Hand-over after the visit to the vineyard growers' group

They can't find enough pickers and want a self-driving, wheeled harvesting robot with two jointed arms: one arm holds the bunch, the other cuts its stem. They expect to take 10 machines a year.

**Picking**
- Bunches hang 0.6 to 1.5 m above the ground, up to 0.7 m beyond the machine's side.
- Each arm carries 10 kg, tool included, and comes back to a stem within 1 mm.
- Their tools have an ISO 9409-1-50-4-M6 face and run on 24 V.

**Driving**
- At most 1.05 m wide and 1.65 m long, whichever way it drives.
- It turns round within a 2 m circle, and moves sideways up to the row without shunting.
- 1.5 m/s between rows. It climbs a 20% grass slope fully loaded, and stays parked there without power.
- With a flat battery, people must be able to push it.
- 250 mm free under the body.
- 300 kg at most, because the soil is soft.

**Supply and surroundings**
- 48 V battery, three hours of picking on a charge. The battery comes out at the side, without lifting the machine.
- Dust, juice and showers: IP54.
- People work in the same rows. It must notice them on every side and stop; stop functions to PL d. It also needs stop buttons.

**Service**
- They want one maker to answer for the whole machine, with spares down to single joint parts. Arms bought complete are therefore out.

**Our means**
- We turn, mill, cut gears, grind, laser cut, fold, weld, print and assemble. Regular suppliers do castings of all kinds, forgings, mouldings, extrusions, heat treatment, coatings and circuit boards. Motors, reducers, bearings and controls come from the trade.

## Design

## What the vineyard asks in newtons

I reckon with 343 kg of machine and 20 kg of payload: 363 kg, or 3,560 N.

- **Slope:** 20% takes 700 N, and rolling on grass (8%) about 280 N. That is 980 N, or 43 N m at each of four 350 mm wheels.
- **Rough ground:** two diagonal wheels may carry everything, 1,780 N each. I add half of that sideways, 890 N at the ground.
- **Arms out to one side:** 67 kg of arms at 0.65 m and 20 kg at 1.3 m move the centre of mass by 70 / 363 = 0.19 m. The wheels stand 0.295 m from the middle, so it stays up on level ground. On a 20% cross slope it tips if its centre of mass lies above (0.295 − 0.19) / 0.2 = 0.53 m. With the arms level it lies at (276 kg × 0.43 m + 87 kg × 1.04 m) / 363 kg = 0.58 m, so it tips at 0.105 / 0.58 = 18%, and with the arms 10° up at 17%. A safety-rated tilt sensor on the floor therefore stops the wheels at 10% until the arms are in, and holds them there. The other 7% is 41 mm of clod under the wheels of one side. Held in, 1.3 m up, the arms leave the centre of mass at 0.64 m, which a 20% slope moves by only 0.13 m. The limit has to be tested with both arms loaded.

## Choices that shape the machine

| Question | Chosen | Rejected, and why |
|---|---|---|
| Turning | Four steered, driven wheels | Skid steering: four tyres scrub with 0.8 × 890 N at 0.49 m, 1,400 N m; the drives give 740 N m at peak. Front steering at 45° needs a 3.7 m circle |
| Wheel drive | Hub motor with 5:1 planetary gear | The bare motor gives 10 N m; 43 are needed |
| Legs | Rigid | On 30 N/mm springs, arms swung out would sink one side by about 19 mm, and the tool far more |
| Arm seats | Back to back, leaning 50° | Two upright 190 mm feet need 380 mm of pedestal and put the shoulders 190 mm apart. Leaning seats fit on 284 mm and put them 462 mm apart |
| Joint gear | Strain wave, hollow | A planetary gearhead with 5 arcmin of play moves the tool 1.9 mm at 1.3 m |

The wheels stand 980 mm apart lengthwise and 590 mm across. A tyre sweeps a 175 mm radius as it steers and stays over 50 mm from the battery box.

## Torque, axis by axis

Arm masses are estimates, still to be weighed. The levers reach to the tool face with the wrist bent its worst way.

| Axis | Needs | Has, rated / peak |
|---|---|---|
| Base, shoulder | 9.81 m/s² × (10 kg × 1.35 m + 21.7 kg × 0.65 m) = 271 N m | 275 / 330 |
| Elbow | 9.81 m/s² × (10 kg × 0.74 m + 8.7 kg × 0.47 m) = 113 N m | 140 / 150 |
| Wrists | 9.81 m/s² × (10 kg × 0.17 m + 2.6 kg × 0.1 m) = 19 N m | 41 / 54 |
| Steering, standing | 0.8 × 1,780 N × 0.04 m = 57 N m | 60 / 100 |
| Wheel | 43 N m | 48 / 110 |

The shoulder has the least to spare.

## One joint in three sizes

Each arm has two large joints, one medium and three small ones, all built alike. A frameless motor sits behind a strain-wave unit, whose crossed-roller bearing carries the output. A thin tube fixed to the output runs back through the rotor. It guards the wires and brings the output's angle to the servo board under the cap.

A sprung pin drops between the arms of a star wheel when power fails. The star sits in a slipping clutch, so a sudden catch can't break the reducer. In the large joint that is 2 faces × 0.4 × 330 N × 17.5 mm = 4.6 N m, times 101, about 470 N m: above the load of 271.

The links are tubes of 100 × 6 and 80 × 3 mm, welded to turned collars. At 470 N m the upper tube sees 470,000 / 39,300 = 12 MPa; its diameter is there for stiffness.

## Corners that steer and drive

The steering axis runs through the tyre's middle. A 200 W gearmotor turns the spindle through 40:1 and 3:1. A dowel in the gear meets the motor's bridge at ±140°. The spindle is 40 mm with an 18 mm bore for the wheel cable: 890 N × 449 mm / 6,030 mm³ = 66 MPa.

The leg stands on the tyre's inner side, so that the outer rim flange comes off and a tyre is changed with the motor shut. Offset and side force give about 480 N m beside the cable window. The 10 mm upright alone would see 370 MPa there, above the yield of S355; two ribs bring it to about 48 MPa. The most it sees is then about 155 MPa, in the whole plate below the ribs.

In the hub, a sun of 22 teeth drives three planets of 44 on a fixed carrier, and they turn a ring of 110. The shell is also the rim.

## Materials and processes at ten machines a year

| Pieces | Material | Process, and what it asks |
|---|---|---|
| Frame tubes, posts, rails | S235 | Sawn, welded; the posts are vented |
| Axle plates, legs | S355 | Laser cut, welded |
| Covers, panel, deck | Aluminium 5052 | Laser cut, covers folded at 2 mm inside radius, clinch nuts |
| Pedestal | 6061-T6 | Sawn and laser-cut plate, welded; seats faced afterwards |
| Joint housings, elbow bend | A356, T6 | Sand cast, 20 to 40 of each a year; 2 mm of stock in cored bores |
| Collars, motor carriers, end shields, hub shells | 6061-T6 | Turned |
| Sun gear, steering pinion | 16MnCr5 | Hobbed, case hardened |
| Planets, ring gear, steering gear | 42CrMo4 | Hobbed; the ring gear shaped |
| Rotor shafts, spindles, planet pins | C45 | Turned |
| Brake stars, clutch plates | Spring steel 301 | Laser cut |
| Caps, hoods, pods | PA12 | Powder printed, painted |

**Bought:** battery, reducers, frameless motors, steering gearmotors, wheel brakes, bearings, seals, scanners, force and tilt sensors, controllers and computers.

## Cables that twist

Each wheel cable has about 500 mm of free length between its drive and the leg, which takes 135° of steering. It must never be tied down. Arm wires run from board to board through the centre tubes, so none hang where shoots could catch them.

## Building and servicing it

1. Weld and coat the frame; bolt on deck and pedestal.
2. Fit the electrics tray, tilt sensor, drives, computers and battery box.
3. Bolt in four finished wheel modules, then their steering drives.
4. Slide the covers in under the deck, whose screws draw them up.
5. Build the arms from foot to tool, threading the wires.

Unscrewed, the battery box settles 10 mm onto two ledges and slides out sideways. Filter mats change from below. Two screws in each wheel brake release it for pushing.

## Check against the brief

| Target | Verdict |
|---|---|
| Fruit at 0.6 to 1.5 m, 0.7 m out | Met: the shoulder is 1,040 mm up and the arm 1,304 mm long; with both arms at one bunch, 0.73 m beyond a wheel turned crosswise, the outermost feature, at the worse height; from 10% of cross slope on the tilt sensor holds the arms in |
| 10 kg an arm | Open until the arms are weighed: 271 of 275 N m with the load at the tool face. With its centre 100 mm further out, full stretch takes 279, which is within the peak only; how long the shoulder holds that has to be tested |
| Within 1 mm | To be tested |
| Tool face, 24 V | Face met; the 24 V gives 0.6 A, or 14 W, for tool and force sensor together. The growers must tell us what their cutter draws; if it is more, the tool board needs a stronger supply |
| 1.05 × 1.65 m | Met with the arms raised: 940 mm with wheels crosswise, 1,460 mm over the scanners |
| 2 m circle, sideways travel | Met: 1.69 m; the wheels turn past 90° |
| 1.5 m/s | Met forwards: 10.5 rad/s × 0.175 m = 1.8 m/s |
| 20% slope | Met by calculation, arms drawn in: 1,100 N against 980 |
| Parked without power | Met: brakes hold 4 × 75 / 0.175 = 1,700 N against 700 |
| Pushed by hand | **Missed** when the wheels stand askew: on level ground, wheel brakes released, it can be pushed only the way the wheels stand, since the steering's brakes have no hand release; they must get one that is worked from outside the covers, whose way through them has to be worked out, and turning the wheels by hand through 120:1 has to be tested |
| 250 mm under the body | Met: 300 mm under the screw heads |
| 300 kg | **Missed:** about 343 kg, of which the battery is 38. To lose 43 kg, the frame with its axle plates, floor and belly box must go from steel to aluminium: at the same thickness 76 kg, reckoned by volume, become 26. That leaves 7 kg for stiffening; whether it is enough has to be worked out, and a lighter machine tips sooner, at about (0.295 − 70 / 320) / 0.59 = 13% of cross slope, so the tilt sensor's limit must then come down |
| Three hours | To be tested: 48 V × 75 Ah = 3.6 kWh allows 1.2 kW on average |
| Battery out at the side | Met: the box is 558 mm long, and the tyres leave 630 mm between them |
| IP54 | To be tested |
| People noticed, PL d | **Missed** for someone lying down: the two scanners, at opposite corners, look out at least 463 mm above the ground. Scanners or contact bumpers lower down must be added, and their place worked out; PL d is to be validated |
| Stop buttons | Met: two at each end; with buttons at one end only, someone caught at the other without the radio stop couldn't stop it |
| Own arms, single spares | Own arms met, single spares **missed**: the output's code ring is bonded, so a worn joint is exchanged whole; the centre tube must be made to leave the output flange backwards, with that ring on it, and the motor's code ring, bonded on above the brake's clutch, must be clamped on instead, and both zeros set anew after a repair; the motor's ring has only 3 mm of neck to grip, so how both are fastened has to be worked out |

**Trade-offs I accept**
- Rigid legs let a wheel lift on clods.
- The wheel brakes hang 89 mm above the ground, close beside the tyres. Whether the 250 mm must hold there too is a question to the growers; it would take larger wheels.
- Sideways travel is held to 0.5 m/s, and driving with an arm out to 0.3 m/s, or 0.15 m/s sideways, against tipping. On a 10% cross slope with the arms out, the centre of mass need rise only 1.7 mm to tip; a dead stop from 0.3 m/s could lift it by 0.3² / (2 × 9.81) = 4.6 mm, one from 0.15 m/s by 1.1 mm.
- The arms have no hard stops; the controller sets their range.
- The force sensor measures to 100 N and 10 N m. A full 10 kg uses 98 N, and its centre must stay within 100 mm of the face. Whether their tools allow that is still to be asked; if not, a sensor with a larger range must go in.

For the growers: the changes asked for above aren't in the model that follows yet. We hold back its release until it has passed the tipping test, can be pushed however its wheels stand, notices someone lying down, weighs 300 kg, and has joints that come apart for single spares.

design.py (build123d, millimetres) builds the pieces and their assembly, and ends with product, the parts list, where each made piece names the folder of its shop programs. Part 1 of 5:

FILE: design.py
"""Dual-arm vineyard harvester: a base on four steered hub-motor wheels that carries two six-axis arms."""

from collections import defaultdict
from dataclasses import dataclass
from functools import cache
from math import acos, cos, degrees, radians, sin, sqrt, tan

from build123d import *

# Sizes are in the vehicle's own frame: x forward, y to its left. STANCE turns it so that its connector panel looks toward -y.
STANCE = Rot(0, 0, 90)

# ---------------------------------------------------------------- standard sizes
PITCH = {3: 0.5, 4: 0.7, 5: 0.8, 6: 1.0, 8: 1.25, 10: 1.5}
CLEAR = {3: 3.4, 4: 4.5, 5: 5.5, 6: 6.6, 8: 9.0, 10: 11.0}  # ISO 273, medium
CAP_HEAD = {3: 5.5, 4: 7.0, 5: 8.5, 6: 10.0, 8: 13.0, 10: 16.0}  # ISO 4762
BUTTON_HEAD = {3: 5.7, 4: 7.6, 5: 9.5, 6: 10.5, 8: 14.0, 10: 17.5}  # ISO 7380
SOCKET = {3: 2.0, 4: 2.5, 5: 3.0, 6: 4.0, 8: 5.0, 10: 6.0}
SUNK_HEAD = 2.24  # ISO 10642, times the thread
LEAD = 0.5  # lead-in chamfer
SLIP, TIGHT, GROUND_TIGHT, K6, TAPER_K6 = 0.04, 0.05, 0.025, 0.01, 0.015  # on the shaft's diameter: pilot or bond, turned and ground press fit, seat of a ball and of a roller bearing
LOOSE = 0.2  # play of a pilot in a laser-cut hole or in the rim flange
G6, K7, N7, P7 = 0.01, 0.012, 0.02, 0.03  # under size: the seat of an inner and of an outer ring that stands still, and of a turning outer ring in steel and in aluminium
CLINCH, CLINCH_BODY = {4: 5.4, 5: 6.4}, {4: 7.9, 5: 8.7}  # self-clinching nuts: hole, outside
RIVET_NUT, RIVET_NUT_L = 9, 14  # flush rivet nuts M6: hole, length
CIRCLIP = {16: (15.2, 1.0, 2.2), 24: (22.9, 1.2, 3.0), 25: (23.9, 1.2, 3.0)}  # DIN 471: groove, thickness, width
LOCKNUT = {25: (38, 10.5), 30: (44, 11)}  # GUK, self-locking: outside, height
CORD, CORD_SINK, CORD_GROOVE = 2, 1.7, 2.8  # O-rings: squeezed 15%, in a groove filled to two thirds


@dataclass(frozen=True)
class Bearing:
    name: str
    bore: float
    outside: float
    width: float
    split: float  # outside of the inner ring


B6803, B6804, B6805 = Bearing("6803", 17, 26, 5, 19.9), Bearing("6804", 20, 32, 7, 23.8), Bearing("6805", 25, 37, 7, 28.8)
# The hub motor's bearings (6003, 6005, 6200, 6804) are bought with C3 clearance, for their tight fits
B6003, B6005, B6200 = Bearing("6003", 17, 35, 10, 22.8), Bearing("6005", 25, 47, 12, 32.0), Bearing("6200", 10, 30, 9, 16.4)

# ---------------------------------------------------------------- body
BOTTOM_Z, CREASE_Z, BAND_Z, TOP_Z = 480, 610, 743, 765
TOP_X, TOP_Y, BAND_X, BAND_Y = 380, 295, 435, 330
CORNER_X, SIDE_Y, NOSE_X, NOSE_Y = 545, 380, 650, 180
WAIST_X, DOOR_X, DOOR_Z = 225, 120, 675
DOOR_Y = SIDE_Y - (SIDE_Y - BAND_Y) * (DOOR_Z - CREASE_Z) / (BAND_Z - CREASE_Z)
COVER_T, SEAM, TOP_LIP, BOTTOM_LIP = 2, 1.4, 40, 21
LIP_SCREW = 13  # in from the skirt
SIDE_SCREWS_X, NOSE_SCREWS_Y, DOOR_SCREWS_X = (-410, -260, 260, 410), (-130, 130), (-85, 85)
DECK_L, DECK_W, DECK_T, DECK_R = 750, 580, 5, 6
DECK_Z = TOP_Z + DECK_T
DECK_SCREWS_X, DECK_SCREW_Y, END_SCREWS_Y = (-290, -100, 100, 290), 268, (-70, 70)
DECK_GAP, DECK_SPACER_D, COVER_DROP = 7, 12, 1.5  # a cover slides in low between frame and deck, and its screws draw it up
HANDLE_X, HANDLE_Y, HANDLE_PITCH, HANDLE_H = 354, 229, 86, 46
MARKER_X, MARKER_Z, MARKER_L, MARKER_H, MARKER_T, MARKER_HOLES = 328, 561, 104, 42, 12, (92, 30)
LEAD_IN, LEAD_WAY, LEAD_D = (-7, 4.5), (57, -46.5), 5  # the scanner's cables turn in behind a marker
POD_X, POD_Y, POD_L, POD_W, POD_TOP, POD_SCREW_Y = 409, 200, 44, 170, 803, 70
PANEL_SLOPE = degrees(acos((NOSE_X - BAND_X) / sqrt((NOSE_X - BAND_X) ** 2 + (BAND_Z - CREASE_Z) ** 2)))
PANEL_RUN = (NOSE_X - BAND_X) / cos(radians(PANEL_SLOPE))
PANEL_T, PANEL_MARGIN = 2, 8
PANEL_ROWS = (77, 126, 172)  # down the slope
PANEL_SCREWS = [(20, -270), (20, 0), (20, 270), (PANEL_RUN - 20, -160), (PANEL_RUN - 20, 0), (PANEL_RUN - 20, 160)]
WASHER_FREE, WASHER_FIT = 1, 0.8  # the rubber seal under each device
BIG_HOLE, SMALL_HOLE = 22.3, 12.2  # IEC 60947-5-1 for the 22 mm devices
PANEL_DEVICES = [  # piece, row, place across, thread
    ("Push button", 0, 197, 22), ("Push button", 0, 131, 22), ("Key switch", 0, 47, 22), ("Data socket", 0, -42, 22), ("Data socket", 0, -106, 22),
    ("Aerial", 1, 30, 12), ("Aerial", 1, -35, 12), ("Aerial", 1, -100, 12), ("Charge socket", 1, -166, 22),
    ("Key switch", 2, 163, 22), ("Main switch", 2, 110, 22), *[("Power socket", 2, y, 12) for y in (40, 0, -40, -80)], ("Signal lamp", 2, -120, 12), ("Signal lamp", 2, -160, 12),
]
SOUNDER_AT, SOUNDER_PCD, SOUNDER_HOLE = (PANEL_ROWS[0], -179), 28, 4
SCANNER_X, SCANNER_Y, SCANNER_Z, SCANNER_W, SCANNER_H = 665, 400, 455, 112, 168
HOOD_H, HOOD_WALL = 58, 4
BRACKET_T, BRACKET_Z, BRACKET_H, BRACKET_X, BRACKET_SCREWS_X, BRACKET_PITCH = 4, 565, 64, 440, (458, 520), 36

# ---------------------------------------------------------------- frame
FLOOR_Z, FLOOR_T, FLOOR_INSET = BOTTOM_Z + COVER_T, 2, 5
PLATE_Z, PLATE_T, PLATE_X0, PLATE_X1, PLATE_Y = FLOOR_Z + FLOOR_T, 10, 315, 590, 358
PLATE_TOP, FRAME_TOP = PLATE_Z + PLATE_T, TOP_Z - DECK_GAP
TUBE, TUBE_WALL, TUBE_R, RAIL_Y, RAIL_X = 40, 3, 4.5, 265, 375
BEAM_W, BEAM_T, SLEEVE_D = 50, 10, 16
BRACE_Y, BRACE_T, BRACE_W = 222, 5, 30
FOAM_CORD, EDGE_SEAL, DECK_SEAL = 6, (4.5, 6), (3.5, 3)  # width and height; the cord is squeezed by a quarter, the strips by a third
BEAM_X = RAIL_X - BEAM_W / 2
BELLY_X, BELLY_Y, BELLY_Z, BELLY_LIP, BELLY_SCREWS_X = 265, 250, 305, 30, (-200, -70, 70, 200)
BUMPER, BUMPER_WALL, BUMPER_R, BUMPER_L, BUMPER_Z, DRIVER_HOLE = 30, 2, 3, 520, 325, 14
LEDGE, LEDGE_T, LEDGE_L, LEDGE_X, BELLY_END_LIP = 15, 3, 700, 284, 14
BELLY_DROP = LEDGE - LEDGE_T - COVER_T  # unscrewed, the box settles so far onto its ledges, and slides out to the side
BATTERY, BATTERY_FEET, FEED_X, FEED_D = (430, 440, 150), (360, 360), -200, 60
CONTACTS, CONTACTS_H, CONTACT_SCREW_Y = (28, 50), 16, 34
TRAY_L, TRAY_W, TRAY_T, MOUNT_H, MOUNT_PITCH = 600, 470, 3, 20, (580, 400)
TRAY_TOP = PLATE_Z + MOUNT_H + TRAY_T
CONTROLLER, CONTROLLER_Y, CONTROLLER_FEET, CONTROLLER_SOCKETS = (450, 168, 150), 150, (400, 130), (105, 135, 165, 195)
DIN_X0, DIN_L, DIN_SCREWS = -160, 450, (10, 225, 440)  # EN 60715, 35 x 7.5
FAN_X, FAN, FAN_HOLES, FAN_BORE, GRILLE_SLOT, GRILLE_PITCH = 385, 80, 71.5, 76, 6, 10
FILTER, FILTER_T, HOLDER, HOLDER_H, HOLDER_HOLES = 108, 15, 130, 18, 118
DRIVE_AT, COMPUTER_AT, SMALL_UNIT_AT = (385, 135), (520, 0), (520, 160)
DRIVE, COMPUTER, SMALL_UNIT, EAR, EAR_T = (90, 120, 38), (120, 170, 55), (90, 60, 32), 14, 3
DRIVE_SOCKETS = [(-33, -50), (-11, -50), (11, -50), (33, -50), (30, 50), (0, 50), (-30, 50)]  # 48 V, safe torque off, CAN in and out, wheel, steering, read head
COMPUTER_SOCKETS, SUPPLY_SOCKET, DATA_SOCKET = [(-45, -72), (-45, 72), (45, -72)], (-35, 0), (-18, 0)  # the computer's: 24 V, Ethernet, CAN
GNSS_SOCKETS, AERIAL_SOCKETS = [(0, -12), (0, 12)], [(18, 0), (0, 0)]
TILT_SENSOR, TILT_AT, TILT_PITCH = (70, 40, 35), (233, 309), 54  # on the floor, between a lower rail and the side cover

# ---------------------------------------------------------------- wheel modules
WHEEL_X, WHEEL_Y, TYRE_D, TYRE_W, RIM_D, FLANGE_D, RIM_W = 490, 295, 350, 110, 203, 218, 88  # 8 inch rim
AXLE_Z, TREAD_BLOCKS, TREAD_DEPTH = TYRE_D / 2, 40, 5
LEG_TOP, LEG_T, LEG_W, LEG_IN, UPRIGHT_T, LEG_R = 425, 12, 140, 75, 10, 72
RIB_T, RIB_X, RIB_DEPTH, RIB_END, LEG_WINDOW = 8, 52, 42, 247, (56, 120)
SPINDLE_FLANGE, SPINDLE_PCD, SPINDLE_BORE, SEAL_D, SEAL_W = 100, 76, 18, 48, 7
TAPER = Bearing("32008", 40, 68, 19, 52)
KINGPIN_Z0, KINGPIN_Z1, KINGPIN_D, KINGPIN_FLANGE, KINGPIN_PCD = 441, 509, 90, 128, 112
LOWER_TAPER_Z, UPPER_TAPER_Z = KINGPIN_Z0 + SEAL_W + 1, KINGPIN_Z1 - TAPER.width
STEER_MODULE, STEER_TEETH, PINION_TEETH, GEAR_W, GEAR_HUB, GEAR_BORE, GEAR_BOSS_D = 2, 60, 20, 16, 4, 35, 50
STEER_CENTRES, GEAR_Z = STEER_MODULE * (STEER_TEETH + PINION_TEETH) / 2, KINGPIN_Z1 + GEAR_HUB
NUT_Z, BRIDGE_Z, BRIDGE_T, SPINDLE_TOP = 556, 539, 8, 569
STEER_STOP, STOP_R, STOP_D, STOP_L, STOP_SUNK = 140, 48, 10, 32, 15  # a dowel in the gear meets the bridge's flanks, 5 degrees past the controller's limits
CODE_RING_D, CODE_RING_H, READ_HEAD_X, BRIDGE_NOSE = 60, 7, -37, -32
BRIDGE_POSTS = [(-STEER_CENTRES - 20, -42), (-STEER_CENTRES - 20, 42), (-55, -50), (-55, 50)]
GEARMOTOR_D, GEARMOTOR_PCD, GEARMOTOR_PILOT, GEARMOTOR_SHAFT, GEARMOTOR_COLLAR = 70, 62, 52, 16, 20  # 70 mm planetary gearhead, whose bearings carry the pinion
HUB_MODULE, SUN_TEETH, PLANET_TEETH, RING_TEETH = 1.5, 22, 44, 110
PLANET_R = HUB_MODULE * (SUN_TEETH + PLANET_TEETH) / 2
HUB_BORE, LID_PCD, RIM_T = 180, 191.5, 6
# along the axle, outward from the tyre's middle
LID_BEARING_Z, HUB_STATOR_Z, HUB_STATOR_W, BELL_Z, SUN_Z, PLANET_W, CARRIER_Z, CARRIER_T, HUB_WALL_Z = -52, -37, 29, -5, 14, 13, 29, 11, 41
HUB_STATOR_D, BELL_D, BELL_WALL, SUN_SHANK, INNER_HEX, OUTER_HEX = 141, 164, 4, 28, 26, 17
BRAKE_D, BRAKE_DISC_D, BRAKE_PCD, LID_BOSS, LID_HEX, AXLE_CAP_D, AXLE_CAP_H, AXLE_CAP_PITCH = 172, 140, 124, 58, 50, 100, 56, 84
DISC_D, DISC_T, DISC_PCD, DISC_Z = 200, 2, 160, 53

# ---------------------------------------------------------------- pedestal
PEDESTAL_X, PEDESTAL_W, PEDESTAL_HALF, EAVES, RIDGE, LEAN = 200, 180, 142, 95, 213, 50
RIDGE_HALF = PEDESTAL_HALF - (RIDGE - EAVES) / tan(radians(LEAN))
SEAT_L, SEAT_T, SEAT_BORE, WALL_T = (RIDGE - EAVES) / sin(radians(LEAN)), 20, 60, 10
SOLE_L, SOLE_T, SOLE_BOLTS, SOLE_BORE = 2 * (PEDESTAL_HALF - WALL_T), 20, (190, 120), 60
DRAIN_W, DRAIN_H = 20, 5  # lets out the rain that comes in at the slots
GROMMET_D, GLAND, GLAND_X = 20, 16, 15
ARM_CABLE, ARM_PAIR, WRIST_PAIR, WHEEL_CABLE, PHASE_WIRE = 8, 2.6, 1.8, 9, 2.6
SLOT_W, SLOT_Z0, SLOT_Z1, HATCH_X, HATCH_Z, HATCH, HATCH_HOLES = 52, 30, 157, 92, 48, (80, 62), (68, 50)

# ---------------------------------------------------------------- arms
SHOULDER_H, SHOULDER_OFFSET, UPPER_ARM, ELBOW_OFFSET, FOREARM = 180.7, 176, 612.7, 136.7, 571.55
WRIST_1, WRIST_2, WRIST_3 = 134.85, 119.85, 116.55
POSES = {"A": (8, 78, 49, -62, -33, 0), "B": (8, 19, -138, -7, -125, 0)}
FOOT_D, FOOT_PCD, FOOT_T, FOOT_FLARE, FOOT_PINS, FOOT_HOLE, FOOT_POCKET = 190, 170, 12, 52, 120, 8.5, 18  # four M8 on 170, two pins of 8
FOOT_BORE, FOOT_FLOOR = 130, 24
FOOT_SLOT = (10, 8)  # the second pin stands in a slot that points at the first
GAP, REBATE, BAND_T, BAND_STRETCH, RIM_SLOPE, CAP_RISE, CAP_WALL = 1, 0.8, 1.6, 1, 9, 15, 2.5
GASKET_T, GASKET_FIT = 3, 2  # foam, free and squeezed
SUNK = 0.3  # a radial screw's head under the band's seat
CAST_STOCK, RUN_OUT = 2, 1.5  # on cored bores, and how far a mouth is bored past its land
BLEND = 0.14  # fillet between barrel and port, of the barrel's radius
OUTPUT_T, SHIELD_T, POST_L, BOARD_T, POST_DEPTH = 7, 4, 25, 1.6, 10
JOINT_SEAL_Z, JOINT_SEAL_W, JOINT_SEAL_H, TUBE_SEAL_W = 1.5, 5, 5, 3  # lip seals round the output and round the centre tube
# above the motor carrier's rim
REAR_BEARING_TOP, CLUTCH_Z, SHAFT_RISE, CODE_RISE, CODE_H = 2, 6, 23.5, 20.5, 6.5
CLUTCH_PLATE_T, LINING_T, STAR_T, SPRING_FITTED, SPRING_FREE = 1.5, 1, 2, 4, 7.5  # 3.5 of squeeze, so 0.4 of scatter in the stack moves the slip torque by 11%
STAR_Z = CLUTCH_Z + CLUTCH_PLATE_T + LINING_T
SPRING_Z = STAR_Z + STAR_T + LINING_T + CLUTCH_PLATE_T
CLIP_Z = SPRING_Z + SPRING_FITTED + CLUTCH_PLATE_T
PIN_D, PIN_STROKE, JAW_Z, GUIDE_TOP, GUIDE_X, GUIDE_W = 6, 4, STAR_Z + STAR_T + 1, 20, (-5.5, 4.5, 12.5), 21  # along the guide, from its pin: nose, foot, back
SOLENOID_D, SOLENOID_L, SOLENOID_FOOT, PLUNGER_TOP = 14, 20, 1.5, 32
NOTCH_W, NOTCH_DEPTH, PLUG_RISE, WIRE_WAY, BRAKE_PLUG = 10, 7, 3, 4.5, 11  # the motor's leads leave by the notch; all plugs lie on the board, and their wires go round its edge
PLUG_L, TWO_ROW_PLUG_L, PEG_D, PEG_AHEAD, PEG_PITCH = 16, 19, 3, 4.3, 4.7  # Molex Micro-Fit 3.0, right angle: from its pins to the back of its plug, and its pegs
CASE_SCREWS, OUTPUT_SCREWS = 12, 16  # as the reducers are sold; friction carries three times the peak torque
REDUCER_RATIO = 101  # flexspline fixed, circular spline driven


@dataclass(frozen=True)
class Port:
    """A mouth that takes a spigot, with a ring of radial screws under a band."""
    name: str
    d: float
    spigot: float
    length: float
    screw: int
    count: int

    @property
    def screws(self):  # on the band's seat, with the mouth at z = 0 looking up
        return [Rot(0, 0, (k + 0.5) * 360 / self.count) * Pos(self.d / 2 - REBATE - SUNK, 0, -self.length / 2 - 0.5) * Rot(0, 90, 0) for k in range(self.count)]


SHOULDER_PORT, ROOT_PORT = Port("Shoulder", 149, 138, 10, 4, 12), Port("Root", 140, 128, 10, 4, 12)
ELBOW_PORT, FOREARM_PORT, WRIST_PORT = Port("Elbow", 118, 107, 10, 4, 6), Port("Forearm", 108, 97, 10, 4, 6), Port("Wrist", 90, 77, 8, 3, 6)
SPIGOT_WALL, PORT_SCREW_L = 7, 12


@dataclass(frozen=True)
class Rotor:
    """What goes with a size of rotor shaft: the centre tube in it, and the brake's slipping clutch on its neck."""
    name: str
    bearing: Bearing
    tube_d: float
    tube_bore: float
    seal_d: float
    bush_l: float
    flats: float
    clutch_d: float
    spring_d: float


LARGE_ROTOR, SMALL_ROTOR = Rotor("Large", B6805, 16, 12, 22, 10, 22, 44, 32), Rotor("Small", B6803, 10, 8, 14, 8, 14.6, 26, 22)


@dataclass(frozen=True)
class Size:
    """One size of joint."""
    name: str
    port: Port
    wall: float
    reducer_d: float
    reducer_l: float
    case_l: float
    case_pcd: float
    output_d: float
    output_pcd: float
    flex_d: float
    screw: int
    stator_d: float
    stator_l: float
    air_d: float
    magnet_seat: float
    rotor: Rotor
    posts: int
    lead_d: float
    plugs: tuple  # how far from the axis the wires leave them: bus to the centre tube, bus to the port, motor

    bearing = property(lambda s: s.rotor.bearing)
    tube_d = property(lambda s: s.rotor.tube_d)
    r = property(lambda s: s.port.d / 2)
    back = property(lambda s: OUTPUT_T + s.reducer_l)  # the reducer's back face
    seat = property(lambda s: s.back + s.screw + 1)  # where the carrier's flange lies in the housing
    ledge = property(lambda s: s.seat + 2 * s.screw + 2)
    floor = property(lambda s: s.back + 2 + s.bearing.width)
    stator_z = property(lambda s: s.floor + 2)
    end = property(lambda s: s.stator_z + s.stator_l + 3)  # the carrier's rim
    carrier_d = property(lambda s: s.stator_d + 14)
    throat = property(lambda s: s.carrier_d + 4)
    post_r = property(lambda s: s.stator_d / 2 + 3.5)
    board_z = property(lambda s: s.end + SHIELD_T + POST_L)
    board_d = property(lambda s: s.carrier_d + 3)
    wire_r = property(lambda s: s.board_d / 2 + WIRE_WAY)
    rear_z = property(lambda s: s.end + REAR_BEARING_TOP - s.bearing.width)
    rotor_bore = property(lambda s: s.tube_d + 1.5)
    shaft_end = property(lambda s: s.bearing.bore - 1)
    pin_r = property(lambda s: s.post_r - 9)  # the brake pin's distance from the axis
    rim = property(lambda s: s.r + 0.5 - s.r * tan(radians(RIM_SLOPE)))  # the slanted rim's middle, above the port's axis
    code_d = property(lambda s: s.shaft_end + 8)
    top = property(lambda s: s.r + CAP_RISE)


LARGE = Size("Large", SHOULDER_PORT, 6, 142, 44, 24, 132, 112, 100, 82, 5, 94, 40, 56, 44, LARGE_ROTOR, 4, 2.6, (11, 49, 46))
MEDIUM = Size("Medium", ELBOW_PORT, 5, 110, 37, 22, 102, 86, 77, 63, 4, 76, 36, 46, 36, LARGE_ROTOR, 4, 2.6, (11, 42, 39))
SMALL = Size("Small", WRIST_PORT, 4.5, 80, 32, 20, 74, 62, 54, 44, 3, 50, 23, 30, 22, SMALL_ROTOR, 3, 1.6, (6.5, 31, 29))
WAVE_Z, WAVE_W = 12, 14


@dataclass(frozen=True)
class Housing:
    name: str
    size: Size
    centre: float  # front face to the port's axis
    port: Port
    reach: float  # axis to the port's face
    post: float  # standoff between board and cap

    mouth = property(lambda h: Pos(h.reach, 0, h.centre) * Rot(0, 90, 0))
    rim_plane = property(lambda h: Pos(0, 0, h.centre + h.size.rim) * Rot(0, -RIM_SLOPE, 0))


LARGE_CENTRE, WRIST_REACH = 82, 56
BASE_HOUSING = Housing("Base housing", LARGE, LARGE_CENTRE, SHOULDER_PORT, SHOULDER_OFFSET - LARGE_CENTRE - GAP, 25)
SHOULDER_HOUSING = Housing("Shoulder housing", LARGE, LARGE_CENTRE, ROOT_PORT, 100, 25)
ELBOW_HOUSING = Housing("Elbow housing", MEDIUM, 66, ELBOW_PORT, 72, 10)
LONG_WRIST_HOUSING = Housing("Long wrist housing", SMALL, WRIST_1 - WRIST_REACH - GAP, WRIST_PORT, WRIST_REACH, 25)
SHORT_WRIST_HOUSING = Housing("Short wrist housing", SMALL, WRIST_2 - WRIST_REACH - GAP, WRIST_PORT, WRIST_REACH, 10)
FOOT_H = SHOULDER_H - LARGE_CENTRE - GAP
BEND_DROP, BEND_REACH, BEND_WALL = ELBOW_OFFSET - ELBOW_HOUSING.centre - GAP, 95, 4
UPPER_TUBE_D, UPPER_TUBE_WALL, FORE_TUBE_D, FORE_TUBE_WALL, COLLAR_PLUG = 100, 6, 80, 3, 8
UPPER_ROOT_L, UPPER_HEAD_L, FORE_ROOT_L, FORE_HEAD_L = 52, 20, 26, 16
UPPER_TUBE_L = UPPER_ARM - SHOULDER_HOUSING.reach - ELBOW_HOUSING.reach - UPPER_ROOT_L - UPPER_HEAD_L
FORE_TUBE_L = FOREARM - BEND_REACH - WRIST_REACH - FORE_ROOT_L - FORE_HEAD_L
TOOL_L, TOOL_WEB_Z, TOOL_WEB_T, TOOL_WEB_BORE = WRIST_3 - LONG_WRIST_HOUSING.centre - GAP, -13, 4, 24
SENSOR_Z, SENSOR_D, SENSOR_RIM_T, SENSOR_PCD = TOOL_WEB_Z - TOOL_WEB_T, 60, 4.8, 50
TOOL_BOARD_D, TOOL_BOARD_BORE, TOOL_BOARD_PCD, TOOL_SPACER, TOOL_PLUGS = 52, 6, 42, 3, (6.5, 26, 7)  # plugs of bus, tool socket and sensor
TOOL_REGISTER, TOOL_RECESS, TOOL_PCD, TOOL_STEP, TOOL_HOLE_L = 63, 31.5, 50, 6.5, 8  # ISO 9409-1-50-4-M6

# ---------------------------------------------------------------- features
UP, DOWN = (Align.CENTER, Align.CENTER, Align.MIN), (Align.CENTER, Align.CENTER, Align.MAX)
FLIP, HALF_TURN = Rot(180, 0, 0), Rot(0, 0, 180)


def outline(*corners):
    """A sketch through corners (u, v); a third number chamfers the corner, or rounds it if negative."""
    with BuildSketch(mode=Mode.PRIVATE) as sketch:
        Polygon(*[c[:2] for c in corners], align=None)
        for u, v, size in (c for c in corners if len(c) == 3):
            corner = sketch.vertices().sort_by_distance((u, v, 0))[0]
            chamfer(corner, size) if size > 0 else fillet(corner, -size)
    return sketch.sketch


def spin(*corners, mode=Mode.ADD):
    """Revolves a half section (radius, z) about Z."""
    revolve(Plane.XZ * outline(*corners), Axis.Z, mode=mode)


def ring(bore, outside, z0, z1, mode=Mode.ADD):
    spin((bore / 2, z0), (outside / 2, z0), (outside / 2, z1), (bore / 2, z1), mode=mode)


def grooved(r, root, z, width):
    """The corners of a groove, for a half section that runs up the outside."""
    return [(r, z), (root, z), (root, z + width), (r, z + width)]


def block(length, width, z0, z1, at=(0, 0), radius=0, mode=Mode.ADD):
    with BuildSketch(Plane.XY.offset(z0), mode=Mode.PRIVATE) as sketch:
        with Locations(at):
            RectangleRounded(length, width, radius) if radius else Rectangle(length, width)
    extrude(Plane.XY.offset(z0) * sketch.sketch_local, z1 - z0, mode=mode)


def prism(sketch, z0, z1, mode=Mode.ADD):
    extrude(Plane.XY.offset(z0) * sketch, z1 - z0, dir=(0, 0, 1), mode=mode)


def hexagon(flats):
    with BuildSketch(mode=Mode.PRIVATE) as sketch:
        RegularPolygon(flats / 2, 6, major_radius=False)
    return sketch.sketch


def circle_of(pcd, count, z, start=0):
    return [Rot(0, 0, start + k * 360 / count) * Pos(pcd / 2, 0, z) for k in range(count)]


def grid_of(pitch, z, at=(0, 0)):
    return [Pos(at[0] + i * pitch[0] / 2, at[1] + j * pitch[1] / 2, z) for i in (-1, 1) for j in (-1, 1)]


def flipped(places):
    return [at * FLIP for at in places]


def drill(places, d, depth, above=0):
    """Holes that go down from each place."""
    with Locations(*[at * Pos(0, 0, above) for at in places]):
        Cylinder(d / 2, depth + above, align=DOWN, mode=Mode.SUBTRACT)


def tap_blind(places, m, depth):
    """The thread, and under it the core hole three pitches deeper."""
    drill(places, m, depth)
    drill(places, m - PITCH[m], depth + 3 * PITCH[m])


def countersink(places, m, depth):
    drill(places, CLEAR[m], depth)
    with Locations(*[at * Pos(0, 0, 0.4) for at in places]):
        Cone(CLEAR[m] / 2, SUNK_HEAD * m / 2 + 0.4, (SUNK_HEAD * m - CLEAR[m]) / 2 + 0.4, align=DOWN, mode=Mode.SUBTRACT)


def gear_outline(module, teeth, backlash=0.1, tip=1.0, root=1.25):
    """Involute teeth at 20 degrees, the first one on +X."""
    pitch, base = module * teeth / 2, module * teeth / 2 * cos(radians(20))
    involute = lambda r: degrees(tan(acos(min(base / r, 1))) - acos(min(base / r, 1)))
    half = lambda r: 90 / teeth - degrees(backlash / 2 / pitch) + involute(pitch) - involute(r)
    polar = lambda r, a: (r * cos(radians(a)), r * sin(radians(a)))
    low, high = pitch - root * module, pitch + tip * module
    foot = max(low, base)
    with BuildSketch(mode=Mode.PRIVATE) as sketch:
        with BuildLine():
            edges = []
            for a in (k * 360 / teeth for k in range(teeth)):
                for side in (-1, 1):
                    edges.append(Edge.make_three_point_arc(*[polar(r, a + side * half(r)) for r in (foot, (foot + high) / 2, high)]))
                    if foot > low:
                        edges.append(Edge.make_line(polar(low, a + side * half(low)), polar(foot, a + side * half(foot))))
                edges.append(Edge.make_line(polar(high, a - half(high)), polar(high, a + half(high))))
                edges.append(Edge.make_line(polar(low, a + half(low)), polar(low, a + 360 / teeth - half(low))))
            add(edges)
        make_face()
    return sketch.sketch


def facet_plane(corners):
    """The plane of a facet whose corners run anticlockwise as seen from outside."""
    points = [Vector(c) for c in corners]
    normal = sum((a.cross(b) for a, b in zip(points, points[1:] + points[:1])), Vector())
    return Plane(points[0], x_dir=points[1] - points[0], z_dir=normal)


def fold(facets, thickness, radius, seam=0.0):
    """Folded sheet from its outer facets, each (corners, parent). A facet's first edge is its bend; free edges stand back by seam."""
    points = [[Vector(c) for c in corners] for corners, _ in facets]
    planes = [facet_plane(p) for p in points]
    backs, hinges = [[seam] * len(p) for p in points], []
    for child, (_, parent) in enumerate(facets):
        if parent is None:
            continue
        a, b = points[child][:2]
        rim = list(zip(points[parent], points[parent][1:] + points[parent][:1]))
        side = next(k for k, (p, q) in enumerate(rim) if abs(((a + b) / 2 - p).length + ((a + b) / 2 - q).length - (q - p).length) < 1e-6)
        angle = planes[parent].z_dir.get_angle(planes[child].z_dir)
        convex = planes[child].y_dir.dot(planes[parent].z_dir) < 0
        outer = radius + thickness if convex else -radius
        backs[child][0] = backs[parent][side] = abs(outer) * tan(radians(angle / 2))
        hinges.append((child, parent, side, angle, outer))
    flats = []
    for p, plane, back in zip(points, planes, backs):
        ways = [(b - a).normalized() for a, b in zip(p, p[1:] + p[:1])]
        inward = [plane.z_dir.cross(w) for w in ways]
        flats.append([p[k] + inward[k] * back[k] + ways[k] * ((back[k - 1] - back[k] * inward[k].dot(inward[k - 1])) / ways[k].dot(inward[k - 1])) for k in range(len(p))])
        extrude(Face(Wire.make_polygon(flats[-1])), thickness, dir=-plane.z_dir)
    for child, parent, side, angle, outer in hinges:
        plane, start = planes[child], flats[child][0]
        ends = sorted((q - start).dot(plane.x_dir) for q in (*flats[child][:2], flats[parent][side], flats[parent][(side + 1) % len(flats[parent])]))
        a, b, down = start + plane.x_dir * ends[1], start + plane.x_dir * ends[2], plane.z_dir * -thickness
        axis = Axis(a - plane.z_dir * outer, plane.z_dir.cross(planes[parent].z_dir))
        revolve(Face(Wire.make_polygon([a, b, b + down, a + down])), axis, angle)


# ---------------------------------------------------------------- arm: housings, caps and links
def cut_port(port, mouth, deeper=0.0):
    """The machined mouth: band seat, bore with its lead-in, and the countersunk radial holes."""
    seat, bore, depth = port.d / 2 - REBATE, port.spigot / 2, port.length + 1
    with BuildPart(mode=Mode.PRIVATE) as cutter:
        ring(2 * seat, port.d + 14, -depth, 1)
        spin((0, -depth - deeper), (bore, -depth - deeper), (bore, -LEAD), (bore + LEAD + 1, 1), (0, 1))
    add(mouth * cutter.part, mode=Mode.SUBTRACT)
    countersink([mouth * at for at in port.screws], port.screw, seat - bore + 1)


def spigot_screws(port, mouth):
    return [mouth * at * Pos(0, 0, REBATE + SUNK - (port.d - port.spigot) / 2) for at in port.screws]


def tap_spigot(port, mouth):
    drill(spigot_screws(port, mouth), port.screw, SPIGOT_WALL + 1)


@cache
def housing_skin(h, stock=0.0):
    """The casting's outside: the barrel, and the port that flows into it."""
    r, mouth_r, past = h.size.r, h.port.d / 2, 15
    root_r = min(mouth_r - 1, r - 4)
    flare = (mouth_r - root_r) / (h.reach - h.port.length)
    with BuildPart() as skin:
        with Locations(Pos(0, 0, -past) * HALF_TURN):
            Cylinder(r, h.centre + r + 2 * past, align=UP)
        with BuildPart(mode=Mode.PRIVATE) as neck:
            spin((0, -h.reach), (root_r, -h.reach), (root_r + flare * (h.reach + stock), stock), (0, stock))
        add(h.mouth * Rot(0, 0, 90) * neck.part)
        fillet(skin.edges().filter_by(GeomType.BSPLINE), BLEND * r)
        split(bisect_by=Plane(h.rim_plane).offset(stock), keep=Keep.BOTTOM)
        split(bisect_by=Plane.XY.offset(-stock))
    return skin.part


@cache
def housing_room(h, prints=1.0):
    """The room as cored: reducer bore, ledge, motor room, and the way in from the port."""
    s, inside, land = h.size, h.size.r - h.size.wall, h.port.length + 1
    bore, throat, way = s.reducer_d / 2 - CAST_STOCK, s.throat / 2 - CAST_STOCK, h.port.spigot / 2 - CAST_STOCK
    with BuildPart() as room:
        with BuildPart(mode=Mode.PRIVATE) as neck:
            wide = h.port.d / 2 - s.wall - 1
            spin((0, -h.reach), (min(wide, inside - 4), -h.reach), (wide, -land - RUN_OUT), (way, -land), (way, prints), (0, prints))
        add(h.mouth * neck.part)
        ring(0, 2 * s.r, 0, s.ledge, mode=Mode.SUBTRACT)
        block(1.1 * s.r, 2 * s.r, 0, s.ledge, mode=Mode.SUBTRACT)
        spin((0, -prints), (bore, -prints), (bore, s.seat - CAST_STOCK), (throat, s.seat - CAST_STOCK), (throat, s.ledge), (inside, s.ledge), (inside, h.centre + s.r + 2 + prints), (0, h.centre + s.r + 2 + prints))
    return room.part


def housing(h):
    s, bore = h.size, h.size.reducer_d / 2
    with BuildPart() as part:
        add(housing_skin(h))
        add(housing_room(h), mode=Mode.SUBTRACT)
        spin((0, -1), (bore + 2, -1), (bore, 1), (bore, s.seat), (s.throat / 2, s.seat), (s.throat / 2, s.ledge + 0.5), (0, s.ledge + 0.5), mode=Mode.SUBTRACT)
        drill(flipped(case_screws(s, s.seat)), s.screw, s.ledge - s.seat)
        cut_port(h.port, h.mouth, RUN_OUT)
    return part.part


def make_base_housing():
    return housing(BASE_HOUSING)


def make_shoulder_housing():
    return housing(SHOULDER_HOUSING)


def make_elbow_housing():
    return housing(ELBOW_HOUSING)


def make_long_wrist_housing():
    return housing(LONG_WRIST_HOUSING)


def make_short_wrist_housing():
    return housing(SHORT_WRIST_HOUSING)


def post_places(s, z):
    return circle_of(2 * s.post_r, s.posts, z, 180 / s.posts)


def cap_boss_z(h):
    """Where the cap's bosses stand on their standoffs, above the port's axis."""
    return h.size.board_z + BOARD_T + h.post - h.centre


def cap(h):
    """z = 0 on the port's axis. The rim is slanted, so the flank is deepest away from the port."""
    s, rim = h.size, Plane(Pos(0, 0, h.size.rim) * Rot(0, -RIM_SLOPE, 0)).offset(GASKET_FIT)

    def dome(wall):
        with BuildPart(mode=Mode.PRIVATE) as body:
            with BuildSketch(rim):
                Ellipse((s.r - wall) / cos(radians(RIM_SLOPE)), s.r - wall)
            with BuildSketch(Plane.XY.offset(s.top - wall)):
                Circle(0.87 * s.r - wall)
            loft()
            fillet(body.faces().sort_by(Axis.Z)[-1].edges(), 6 - wall)
        return body.part

    with BuildPart() as part:
        add(dome(0))
        add(dome(CAP_WALL), mode=Mode.SUBTRACT)
        with Locations(*post_places(s, cap_boss_z(h))):
            Cylinder(5, s.top - 1 - cap_boss_z(h), align=UP)
        drill(post_places(s, s.top), CLEAR[3], s.top)
        drill(post_places(s, s.top), 6.5, s.top - cap_boss_z(h) - 3, above=1)
    return part.part


def make_large_cap():
    return cap(BASE_HOUSING)


def make_medium_cap():
    return cap(ELBOW_HOUSING)


def make_small_cap():
    return cap(SHORT_WRIST_HOUSING)


def make_gasket(s):
    """Drawn at its free thickness, into the rim that squeezes it."""
    with BuildPart() as part:
        with BuildSketch(Plane.XY.offset(GASKET_FIT - GASKET_T)):
            Ellipse(s.r / cos(radians(RIM_SLOPE)), s.r)
            Ellipse((s.r - s.wall) / cos(radians(RIM_SLOPE)), s.r - s.wall, mode=Mode.SUBTRACT)
        extrude(amount=GASKET_T)
    return part.part


def band_d(port):
    return port.d - 2 * REBATE - BAND_STRETCH + 2 * BAND_T


def make_band(port):
    """Stretched over the radial screws; drawn slack, into its seat."""
    with BuildPart() as part:
        ring(band_d(port) - 2 * BAND_T, band_d(port), -port.length - 1, 0)
    return part.part


def foot_bolts(z):
    return circle_of(FOOT_PCD, 4, z, 45)


def foot_pins(z):
    return circle_of(FOOT_PINS, 2, z, 90)


def make_foot():
    r, bore, land = SHOULDER_PORT.d / 2, SHOULDER_PORT.spigot / 2, FOOT_H - SHOULDER_PORT.length - 3
    with BuildPart() as part:
        spin((GROMMET_D / 2, 0, LEAD), (FOOT_D / 2, 0, LEAD), (FOOT_D / 2, FOOT_T - 3), (r, FOOT_FLARE - 10, -60), (r, FOOT_H), (bore, FOOT_H), (bore, land), (FOOT_BORE / 2, land - 7),
             (FOOT_BORE / 2, FOOT_FLOOR), (GROMMET_D / 2, FOOT_FLOOR, LEAD))
        cut_port(SHOULDER_PORT, Pos(0, 0, FOOT_H))
        drill(foot_bolts(FOOT_H), FOOT_POCKET, FOOT_H - FOOT_T)
        drill(foot_bolts(FOOT_T), FOOT_HOLE, FOOT_T)
        hole, slot = foot_pins(0)
        drill(flipped([hole]), 8, FOOT_FLOOR)
        with BuildSketch(slot):
            SlotOverall(*FOOT_SLOT)
        extrude(amount=FOOT_FLOOR, mode=Mode.SUBTRACT)
    return part.part


BEND_MOUTH = Pos(BEND_REACH, 0, -BEND_DROP) * Rot(0, 90, 0)


@cache
def bend_body(first_r, second_r, beyond, first_neck=None, second_neck=None):
    """The elbow's quarter turn, from the mouth at z = 0 to the one on +X; the necks are the radii of narrowed mouths."""
    first = ELBOW_PORT.length + 2
    crook = BEND_DROP - first - FOREARM_PORT.d / 2  # radius on the inside of the turn
    corner = ELBOW_PORT.d / 2 + crook
    second = BEND_REACH - corner
    with BuildPart() as body:
        for k in range(9):
            a = radians(90 * k / 8)
            blend = (1 - cos(2 * a)) / 2
            middle = corner + (FOREARM_PORT.d - ELBOW_PORT.d) / 2 * blend
            with BuildSketch(Plane((corner - middle * cos(a), 0, -first - middle * sin(a)), x_dir=(0, 1, 0), z_dir=(sin(a), 0, -cos(a)))):
                Circle(first_r + (second_r - first_r) * blend)
        loft()
        for mouth, r, neck, run, port in ((Pos(), first_r, first_neck, first, ELBOW_PORT), (BEND_MOUTH, second_r, second_neck, second, FOREARM_PORT)):
            with BuildPart(mode=Mode.PRIVATE) as end:
                if neck:
                    spin((0, -run), (r, -run), *([(r, -port.length - 1 - RUN_OUT)] if run > port.length + 1 + RUN_OUT else []), (neck, -port.length - 1), (neck, beyond), (0, beyond))
                else:
                    ring(0, 2 * r, -run, beyond)
            add(mouth * Rot(0, 0, 90) * end.part)
    return body.part


def bend_skin(stock=0.0):
    return bend_body(ELBOW_PORT.d / 2, FOREARM_PORT.d / 2, stock)


def bend_room(prints=1.0):
    return bend_body(ELBOW_PORT.d / 2 - BEND_WALL, FOREARM_PORT.d / 2 - BEND_WALL, prints, ELBOW_PORT.spigot / 2 - CAST_STOCK, FOREARM_PORT.spigot / 2 - CAST_STOCK)


def make_elbow_bend():
    with BuildPart() as part:
        add(bend_skin())
        add(bend_room(), mode=Mode.SUBTRACT)
        cut_port(ELBOW_PORT, Pos(), RUN_OUT)
        cut_port(FOREARM_PORT, BEND_MOUTH, RUN_OUT)
    return part.part


def collar(port, tube_d, wall, length, sweep, stock=0.0):
    """An arm tube's end: a spigot below z = 0, a flare up to the tube, and a plug that centres the tube. The weld is dressed flush;
    the spigot and its shoulder keep their stock until then, and are milled and tapped in line with the link's other end."""
    spigot, plug, bore = (port.spigot - SLIP) / 2 + stock, tube_d / 2 - wall - 0.1, port.spigot / 2 - SPIGOT_WALL
    throat = min(bore, plug - 3)
    inner = [(throat, length + COLLAR_PLUG), *([(throat, length * 0.6), (bore, 1)] if throat < bore else [])]
    with BuildPart() as part:
        spin((bore, -port.length, LEAD), (spigot, -port.length, LEAD + stock), (spigot, -stock), (port.d / 2, -stock), (port.d / 2, 3), (tube_d / 2, length * 0.6, -sweep), (tube_d / 2, length),
             (plug, length), (plug, length + COLLAR_PLUG, LEAD), *inner)
        if not stock:
            tap_spigot(port, Pos())
    return part.part


def make_upper_root_collar(stock=0.0):
    return collar(ROOT_PORT, UPPER_TUBE_D, UPPER_TUBE_WALL, UPPER_ROOT_L, 60, stock)


def make_upper_head_collar(stock=0.0):
    return collar(ELBOW_PORT, UPPER_TUBE_D, UPPER_TUBE_WALL, UPPER_HEAD_L, 12, stock)


def make_fore_root_collar(stock=0.0):
    return collar(FOREARM_PORT, FORE_TUBE_D, FORE_TUBE_WALL, FORE_ROOT_L, 15, stock)


def make_fore_head_collar(stock=0.0):
    return collar(WRIST_PORT, FORE_TUBE_D, FORE_TUBE_WALL, FORE_HEAD_L, 12, stock)


def make_upper_arm_tube():
    with BuildPart() as part:
        ring(UPPER_TUBE_D - 2 * UPPER_TUBE_WALL, UPPER_TUBE_D, 0, UPPER_TUBE_L)
    return part.part


def make_forearm_tube():
    with BuildPart() as part:
        ring(FORE_TUBE_D - 2 * FORE_TUBE_WALL, FORE_TUBE_D, 0, FORE_TUBE_L)
    return part.part


TOOL_SOCKET = Pos(0, WRIST_PORT.d / 2, SENSOR_Z - 4.5) * Rot(-90, 0, 0)
TOOL_LEAD, TOOL_LEAD_D = Pos(0, SENSOR_D / 2 + 3, TOOL_WEB_Z), 6
SENSOR_FACE, TOOL_BOARD_Z = TOOL_STEP - TOOL_L, TOOL_WEB_Z + TOOL_SPACER


def tool_screws():
    return flipped(circle_of(TOOL_PCD, 4, -TOOL_L, 45))


def tool_pin():
    return Pos(TOOL_PCD / 2, 0, -TOOL_L) * FLIP


def sensor_screws(z):
    return circle_of(SENSOR_PCD, 6, z)


def tool_board_screws(z):
    return circle_of(TOOL_BOARD_PCD, 4, z, 45)


def make_tool_flange():
    """The mouth at z = 0. The force sensor hangs under its web, and clears its skirt."""
    r, bore = WRIST_PORT.d / 2, WRIST_PORT.spigot / 2
    with BuildPart() as part:
        spin((TOOL_WEB_BORE / 2, SENSOR_Z), (bore, SENSOR_Z), (bore, SENSOR_FACE, LEAD), (r, SENSOR_FACE, 3), (r, 0), (bore, 0), (bore, TOOL_WEB_Z), (TOOL_WEB_BORE / 2, TOOL_WEB_Z))
        cut_port(WRIST_PORT, Pos())
        countersink(sensor_screws(TOOL_WEB_Z), 4, TOOL_WEB_T)
        drill(tool_board_screws(TOOL_WEB_Z), 3, TOOL_WEB_T)
        drill([TOOL_LEAD], TOOL_LEAD_D, TOOL_WEB_T)
        drill([TOOL_SOCKET], 8, 8, above=1)
    return part.part


# ---------------------------------------------------------------- arm: the drive in each joint
def case_screws(s, z):
    return circle_of(s.case_pcd, CASE_SCREWS, z, 180 / CASE_SCREWS)


def output_screws(s, z):
    return circle_of(s.output_pcd, OUTPUT_SCREWS, z)


def make_output_flange(s):
    """Its thin rim keeps grit from the lip seal, which runs on the hard-anodised step behind it."""
    port, rim, track, way = s.port, s.reducer_d / 2 - 0.3, s.reducer_d / 2 - JOINT_SEAL_H, s.rotor.tube_bore / 2
    spigot, bore, tip, pilot = (port.spigot - SLIP) / 2, port.spigot / 2 - SPIGOT_WALL, -GAP - port.length, (s.flex_d + 0.4 - SLIP) / 2
    with BuildPart() as part:
        spin((way, 2), (way, 0, LEAD), (bore, 0), (bore, tip, LEAD), (spigot, tip, LEAD), (spigot, -GAP), (rim, -GAP), (rim, 1), (track, 1),
             (track, OUTPUT_T, 0.8), (pilot, OUTPUT_T), (pilot, OUTPUT_T + 3, LEAD), (s.tube_d / 2 + 0.025, OUTPUT_T + 3, LEAD), (s.tube_d / 2 + 0.025, 2))
        drill(output_screws(s, OUTPUT_T), CLEAR[s.screw], OUTPUT_T)
        tap_spigot(port, Pos(0, 0, -GAP))
    return part.part


def make_lip_seal(shaft, outside, width):
    """Its back is at z = 0; its lip is drawn slack, into the shaft."""
    r, height = shaft / 2, (outside - shaft) / 2
    section = [(0.1, 0), (1, 0), (1, 1), (0.8, 1), (0.8, 0.25), (0.3, 0.25), (0.3, 0.85), (0.1, 0.85), (-0.2 / height, 0.65), (0.1, 0.3)]
    with BuildPart() as part:
        spin(*[(r + u * height, v * width) for u, v in section])
    return part.part


def make_joint_seal(s):
    return make_lip_seal(s.reducer_d - 2 * JOINT_SEAL_H, s.reducer_d, JOINT_SEAL_W)


def make_o_ring(bore):
    """As it lies in its groove, for a bore of that size."""
    with BuildPart() as part:
        Torus(bore / 2 - CORD_SINK + CORD / 2, CORD / 2)
    return part.part

def make_centre_tube(s):
    """Brings the output's angle back to the board, and guards the wires from the rotor shaft. Its far end runs in a bush in that shaft."""
    with BuildPart() as part:
        ring(s.rotor.tube_bore, s.tube_d, 2, s.board_z - 2)
    return part.part


def make_tube_bush(s):
    with BuildPart() as part:
        ring(s.tube_d + 0.06, s.tube_d + 2, -s.rotor.bush_l, 0)
    return part.part


def roller_ridge(s, play):
    """The crossed-roller track between the reducer's two rings."""
    r, z, half = s.output_d / 2 + play, s.back - s.case_l / 2 - 1, (s.case_pcd - s.output_d) / 4 - 1
    return [(r, z - half), (r + half, z), (r, z + half)]


def make_reducer_case(s):
    """Outer ring of the crossed-roller bearing, with the hat-shaped flexspline; no teeth or rollers are drawn"""
    r, flex, front = (s.reducer_d - SLIP) / 2, s.flex_d / 2, s.back - s.case_l
    with BuildPart() as part:
        spin((r, s.back, LEAD), (flex - 0.8, s.back), (flex - 0.8, WAVE_Z), (flex, WAVE_Z), (flex, s.back - 1.5), (s.output_d / 2 + 0.05, s.back - 1.5), *roller_ridge(s, 0.05)[::-1], (s.output_d / 2 + 0.05, front), (r, front))
        drill(case_screws(s, s.back), CLEAR[s.screw], s.case_l)
    return part.part


def make_reducer_output(s):
    """Circular spline and inner ring."""
    with BuildPart() as part:
        spin((s.flex_d / 2 + 0.2, OUTPUT_T), (s.output_d / 2, OUTPUT_T), *roller_ridge(s, 0), (s.output_d / 2, s.back - 2.5), (s.flex_d / 2 + 0.2, s.back - 2.5))
        drill(flipped(output_screws(s, OUTPUT_T)), s.screw, 12)
    return part.part


def make_wave_generator(s):
    bore, r = s.shaft_end / 2, s.flex_d / 2 - 0.85
    with BuildPart() as part:
        spin((bore, WAVE_Z), (r, WAVE_Z), (r, WAVE_Z + 9), (bore + 4, WAVE_Z + 9), (bore + 4, WAVE_Z + WAVE_W), (bore, WAVE_Z + WAVE_W))
    return part.part


def solenoid_place(s):
    return Rot(0, 0, 90 if s.posts == 4 else 120) * Pos(s.pin_r, 0, s.end)


def guide_screws(z):
    return [Pos(sum(GUIDE_X[1:]) / 2, y, z) for y in (-7, 7)]


def brake_holes(s, z):
    return [solenoid_place(s) * at for at in guide_screws(z)]


def lead_turn(s):
    """The side on which the motor's leads come out."""
    return Rot(0, 0, -90 if s.posts == 4 else -100)


def cut_notch(s, z0, z1):
    """Open to the outside, so that the leads fold up within the carrier's outline while it goes into its housing."""
    with BuildSketch(mode=Mode.PRIVATE) as notch:
        with Locations((s.stator_d / 2 + NOTCH_W, 0)):
            SlotCenterToCenter(2 * NOTCH_W, NOTCH_W)
    prism(lead_turn(s) * notch.sketch, z0, z1, Mode.SUBTRACT)


def motor_carrier_blank(s):
    flange, r, stator, seat = (s.reducer_d - SLIP) / 2, s.carrier_d / 2, s.stator_d / 2, (s.bearing.outside - K7) / 2
    with BuildPart() as part:
        spin((seat - 1.5, s.back), (flange, s.back, LEAD), (flange, s.seat, LEAD), (r, s.seat), (r, s.end, LEAD), (stator, s.end, LEAD), (stator, s.stator_z), (stator - 1, s.stator_z), (stator - 1, s.floor),
             (seat, s.floor, LEAD), (seat, s.back + 2), (seat - 1.5, s.back + 2))
    return part.part


def make_motor_carrier(s):
    with BuildPart() as part:
        add(motor_carrier_blank(s))
        cut_notch(s, s.end - NOTCH_DEPTH, s.end)
        drill(case_screws(s, s.seat), CLEAR[s.screw], s.seat - s.back)
        tap_blind(post_places(s, s.end) + brake_holes(s, 0), 3, POST_DEPTH)
    return part.part


def make_stator(s):
    """Laminations, with the end turns at both faces."""
    r, air, z0, z1 = s.stator_d / 2 - 0.03, s.air_d / 2, s.stator_z, s.stator_z + s.stator_l
    with BuildPart() as part:
        spin((air + 1, z0), (r, z0), (r, z1 - 4), (r - 2, z1 - 4), (r - 2, z1, -2), (air + 1, z1, -2), (air + 1, z1 - 4), (air, z1 - 4), (air, z0 + 4), (air + 1, z0 + 4))
    return part.part


def make_magnet_ring(s):
    with BuildPart() as part:
        ring(s.magnet_seat + 0.05, s.air_d - 1, s.stator_z + 4, s.stator_z + s.stator_l - 4)
    return part.part


def rotor_shaft_blank(s):
    end, seat, shoulder, magnet = (s.shaft_end + GROUND_TIGHT) / 2, (s.bearing.bore + K6) / 2, s.bearing.split / 2 - 0.1, s.magnet_seat / 2
    bore, seal, bush, neck, (groove, clip, _) = s.rotor_bore / 2, s.rotor.seal_d / 2, s.tube_d / 2 + 1, (s.shaft_end - SLIP) / 2, CIRCLIP[s.shaft_end]
    magnet_top, top = s.end - 6.5, s.end + SHAFT_RISE
    with BuildPart() as part:
        spin((bore, WAVE_Z + TUBE_SEAL_W), (seal, WAVE_Z + TUBE_SEAL_W), (seal, WAVE_Z, 0.3), (end, WAVE_Z, 0.3), (end, WAVE_Z + WAVE_W), (seat, WAVE_Z + WAVE_W), (seat, s.floor), (shoulder, s.floor), (shoulder, s.stator_z),
             (magnet + 1.5, s.stator_z), (magnet + 1.5, s.stator_z + 4), (magnet, s.stator_z + 4), (magnet, magnet_top, 0.3), (shoulder, magnet_top), (shoulder, s.rear_z), (seat, s.rear_z), (seat, s.end + CLUTCH_Z), (neck, s.end + CLUTCH_Z),
             *grooved(neck, groove / 2, s.end + CLIP_Z - 0.1, clip + 0.1), (neck, top, 0.3), (bush, top, 0.3), (bush, top - s.rotor.bush_l), (bore, top - s.rotor.bush_l))
    return part.part


def make_rotor_shaft(s):
    """Two flats on its neck drive the clutch plates."""
    with BuildPart() as part:
        add(rotor_shaft_blank(s))
        for side in (-1, 1):
            block(s.shaft_end, 4, s.end + CLUTCH_Z, s.end + SHAFT_RISE, (0, side * (s.rotor.flats / 2 + 2)), mode=Mode.SUBTRACT)
    return part.part


def end_shield_blank(s):
    seat, pilot, top = (s.bearing.outside - K7) / 2, (s.stator_d - SLIP) / 2, s.end + REAR_BEARING_TOP + 0.2  # so that the shield's screws can't pinch the bearings
    with BuildPart() as part:
        spin((seat, s.rear_z, LEAD), (seat + 2.5, s.rear_z), (seat + 2.5, s.end - 2), (pilot, s.end - 2, LEAD), (pilot, s.end), (s.carrier_d / 2, s.end), (s.carrier_d / 2, s.end + SHIELD_T, LEAD),
             (seat - 1.5, s.end + SHIELD_T), (seat - 1.5, top), (seat, top))
    return part.part


def make_end_shield(s):
    with BuildPart() as part:
        add(end_shield_blank(s))
        cut_notch(s, s.end - 2, s.end + SHIELD_T)
        drill(post_places(s, s.end + SHIELD_T) + brake_holes(s, SHIELD_T), CLEAR[3], SHIELD_T)
    return part.part


def make_brake_star(s):
    """Six arms; without power the pin springs down between them, and the star slips between its dry linings (friction 0.4) until the rotor stands."""
    reach = s.pin_r + PIN_D / 2
    with BuildPart() as part:
        with BuildSketch():
            Circle(s.rotor.clutch_d / 2)
            with PolarLocations(reach / 2, 6, start_angle=30):
                RectangleRounded(reach, 6, 1.5)
            Circle(s.shaft_end / 2 + 0.1, mode=Mode.SUBTRACT)
        extrude(amount=STAR_T)
    return part.part


def make_clutch_plate(s):
    with BuildPart() as part:
        with BuildSketch(mode=Mode.PRIVATE) as hole:
            Circle(s.shaft_end / 2 + 0.1)
            Rectangle(s.shaft_end + 1, s.rotor.flats + 0.2, mode=Mode.INTERSECT)
        ring(0, s.rotor.clutch_d, 0, CLUTCH_PLATE_T)
        prism(hole.sketch, 0, CLUTCH_PLATE_T, Mode.SUBTRACT)
    return part.part


def make_brake_lining(s):
    return make_spacer(s.shaft_end + 0.3, s.rotor.clutch_d, LINING_T)


def make_brake_spring(s):
    """A crest-to-crest wave spring, drawn as a plain ring of its fitted height"""
    return make_spacer(s.shaft_end + 0.5, s.rotor.spring_d, SPRING_FITTED)


def guide_block(z0, z1):
    block(GUIDE_X[2] - GUIDE_X[0], GUIDE_W, z0, z1, ((GUIDE_X[0] + GUIDE_X[2]) / 2, 0))


def make_pin_guide():
    """Reaches over the star, and takes the pin's side load off the solenoid. The pin is on Z, and +X points away from the rotor."""
    with BuildPart() as part:
        guide_block(SHIELD_T, GUIDE_TOP)
        block(GUIDE_X[1] - GUIDE_X[0], GUIDE_W, SHIELD_T, JAW_Z, (sum(GUIDE_X[:2]) / 2, 0), mode=Mode.SUBTRACT)
        drill([Pos(0, 0, GUIDE_TOP)], PIN_D, GUIDE_TOP)
        drill(guide_screws(GUIDE_TOP), CLEAR[3], GUIDE_TOP)
    return part.part


def make_brake_solenoid():
    with BuildPart() as part:
        guide_block(GUIDE_TOP, GUIDE_TOP + SOLENOID_FOOT)
        spin((0, GUIDE_TOP), (SOLENOID_D / 2, GUIDE_TOP), (SOLENOID_D / 2, GUIDE_TOP + SOLENOID_L, LEAD), (0, GUIDE_TOP + SOLENOID_L))
        drill([Pos(0, 0, PLUNGER_TOP)], PIN_D + 0.05, PLUNGER_TOP)
        drill(guide_screws(GUIDE_TOP + SOLENOID_FOOT), CLEAR[3], SOLENOID_FOOT)
    return part.part


def make_brake_pin():
    """Drawn pulled in, as when the arm has power."""
    r = (PIN_D - 0.05) / 2
    with BuildPart() as part:
        spin((0, JAW_Z), (r, JAW_Z, LEAD), (r, PLUNGER_TOP), (0, PLUNGER_TOP))
    return part.part


def make_motor_encoder_ring(s):
    with BuildPart() as part:
        ring(s.shaft_end + 0.02, s.code_d, 0, CODE_H)
        ring(0, s.shaft_end + 1, SHAFT_RISE - CODE_RISE, CODE_H, Mode.SUBTRACT)
    return part.part


def make_output_encoder_ring(s):
    with BuildPart() as part:
        ring(s.tube_d + 0.05, s.shaft_end - 1, 0, 2)
    return part.part


def board_place(s):
    """Chips and angle sensors look at the motor; all sockets are on the other side, under the cap."""
    return Pos(0, 0, s.board_z + BOARD_T) * FLIP


def brake_lead(s):
    """On the solenoid's axis, with +X toward its socket."""
    return solenoid_place(s) * Rot(0, 0, -115)


def solenoid_hole(s):
    return Pos(0, 0, BOARD_T) * Pos(*tuple((FLIP * solenoid_place(s)).position)[:2])


def pegs(back, count, plug_l=PLUG_L):
    """A socket's pegs; back: the back of its plug, with +X along the wires."""
    return [back * Pos(PEG_AHEAD - plug_l, (k - (count - 1) / 2) * PEG_PITCH, BOARD_T) for k in range(count)]


def make_servo_board(s):
    buses = (Pos(-s.plugs[0], 0, 0), Pos(s.plugs[1], 0, 0))
    with BuildPart() as part:
        ring(s.rotor.tube_bore, s.board_d, 0, BOARD_T)
        if s is SMALL:
            drill([*(at for back in buses for at in pegs(back, 2)), *pegs(lead_turn(s).inverse() * Pos(s.plugs[2], 0, 0), 1)], PEG_D, BOARD_T)
        else:
            drill([at for back in buses for at in pegs(back, 1, TWO_ROW_PLUG_L)], PEG_D, BOARD_T)
        drill(post_places(s, BOARD_T), 3.2, BOARD_T)
        drill([solenoid_hole(s)], SOLENOID_D + 1, BOARD_T)
    return part.part


def make_standoff(length, stud, depth):
    with BuildPart() as part:
        prism(hexagon(5), 0, length)
        ring(0, 3, -stud, 0)
        drill([Pos(0, 0, length)], 3, depth)
    return part.part
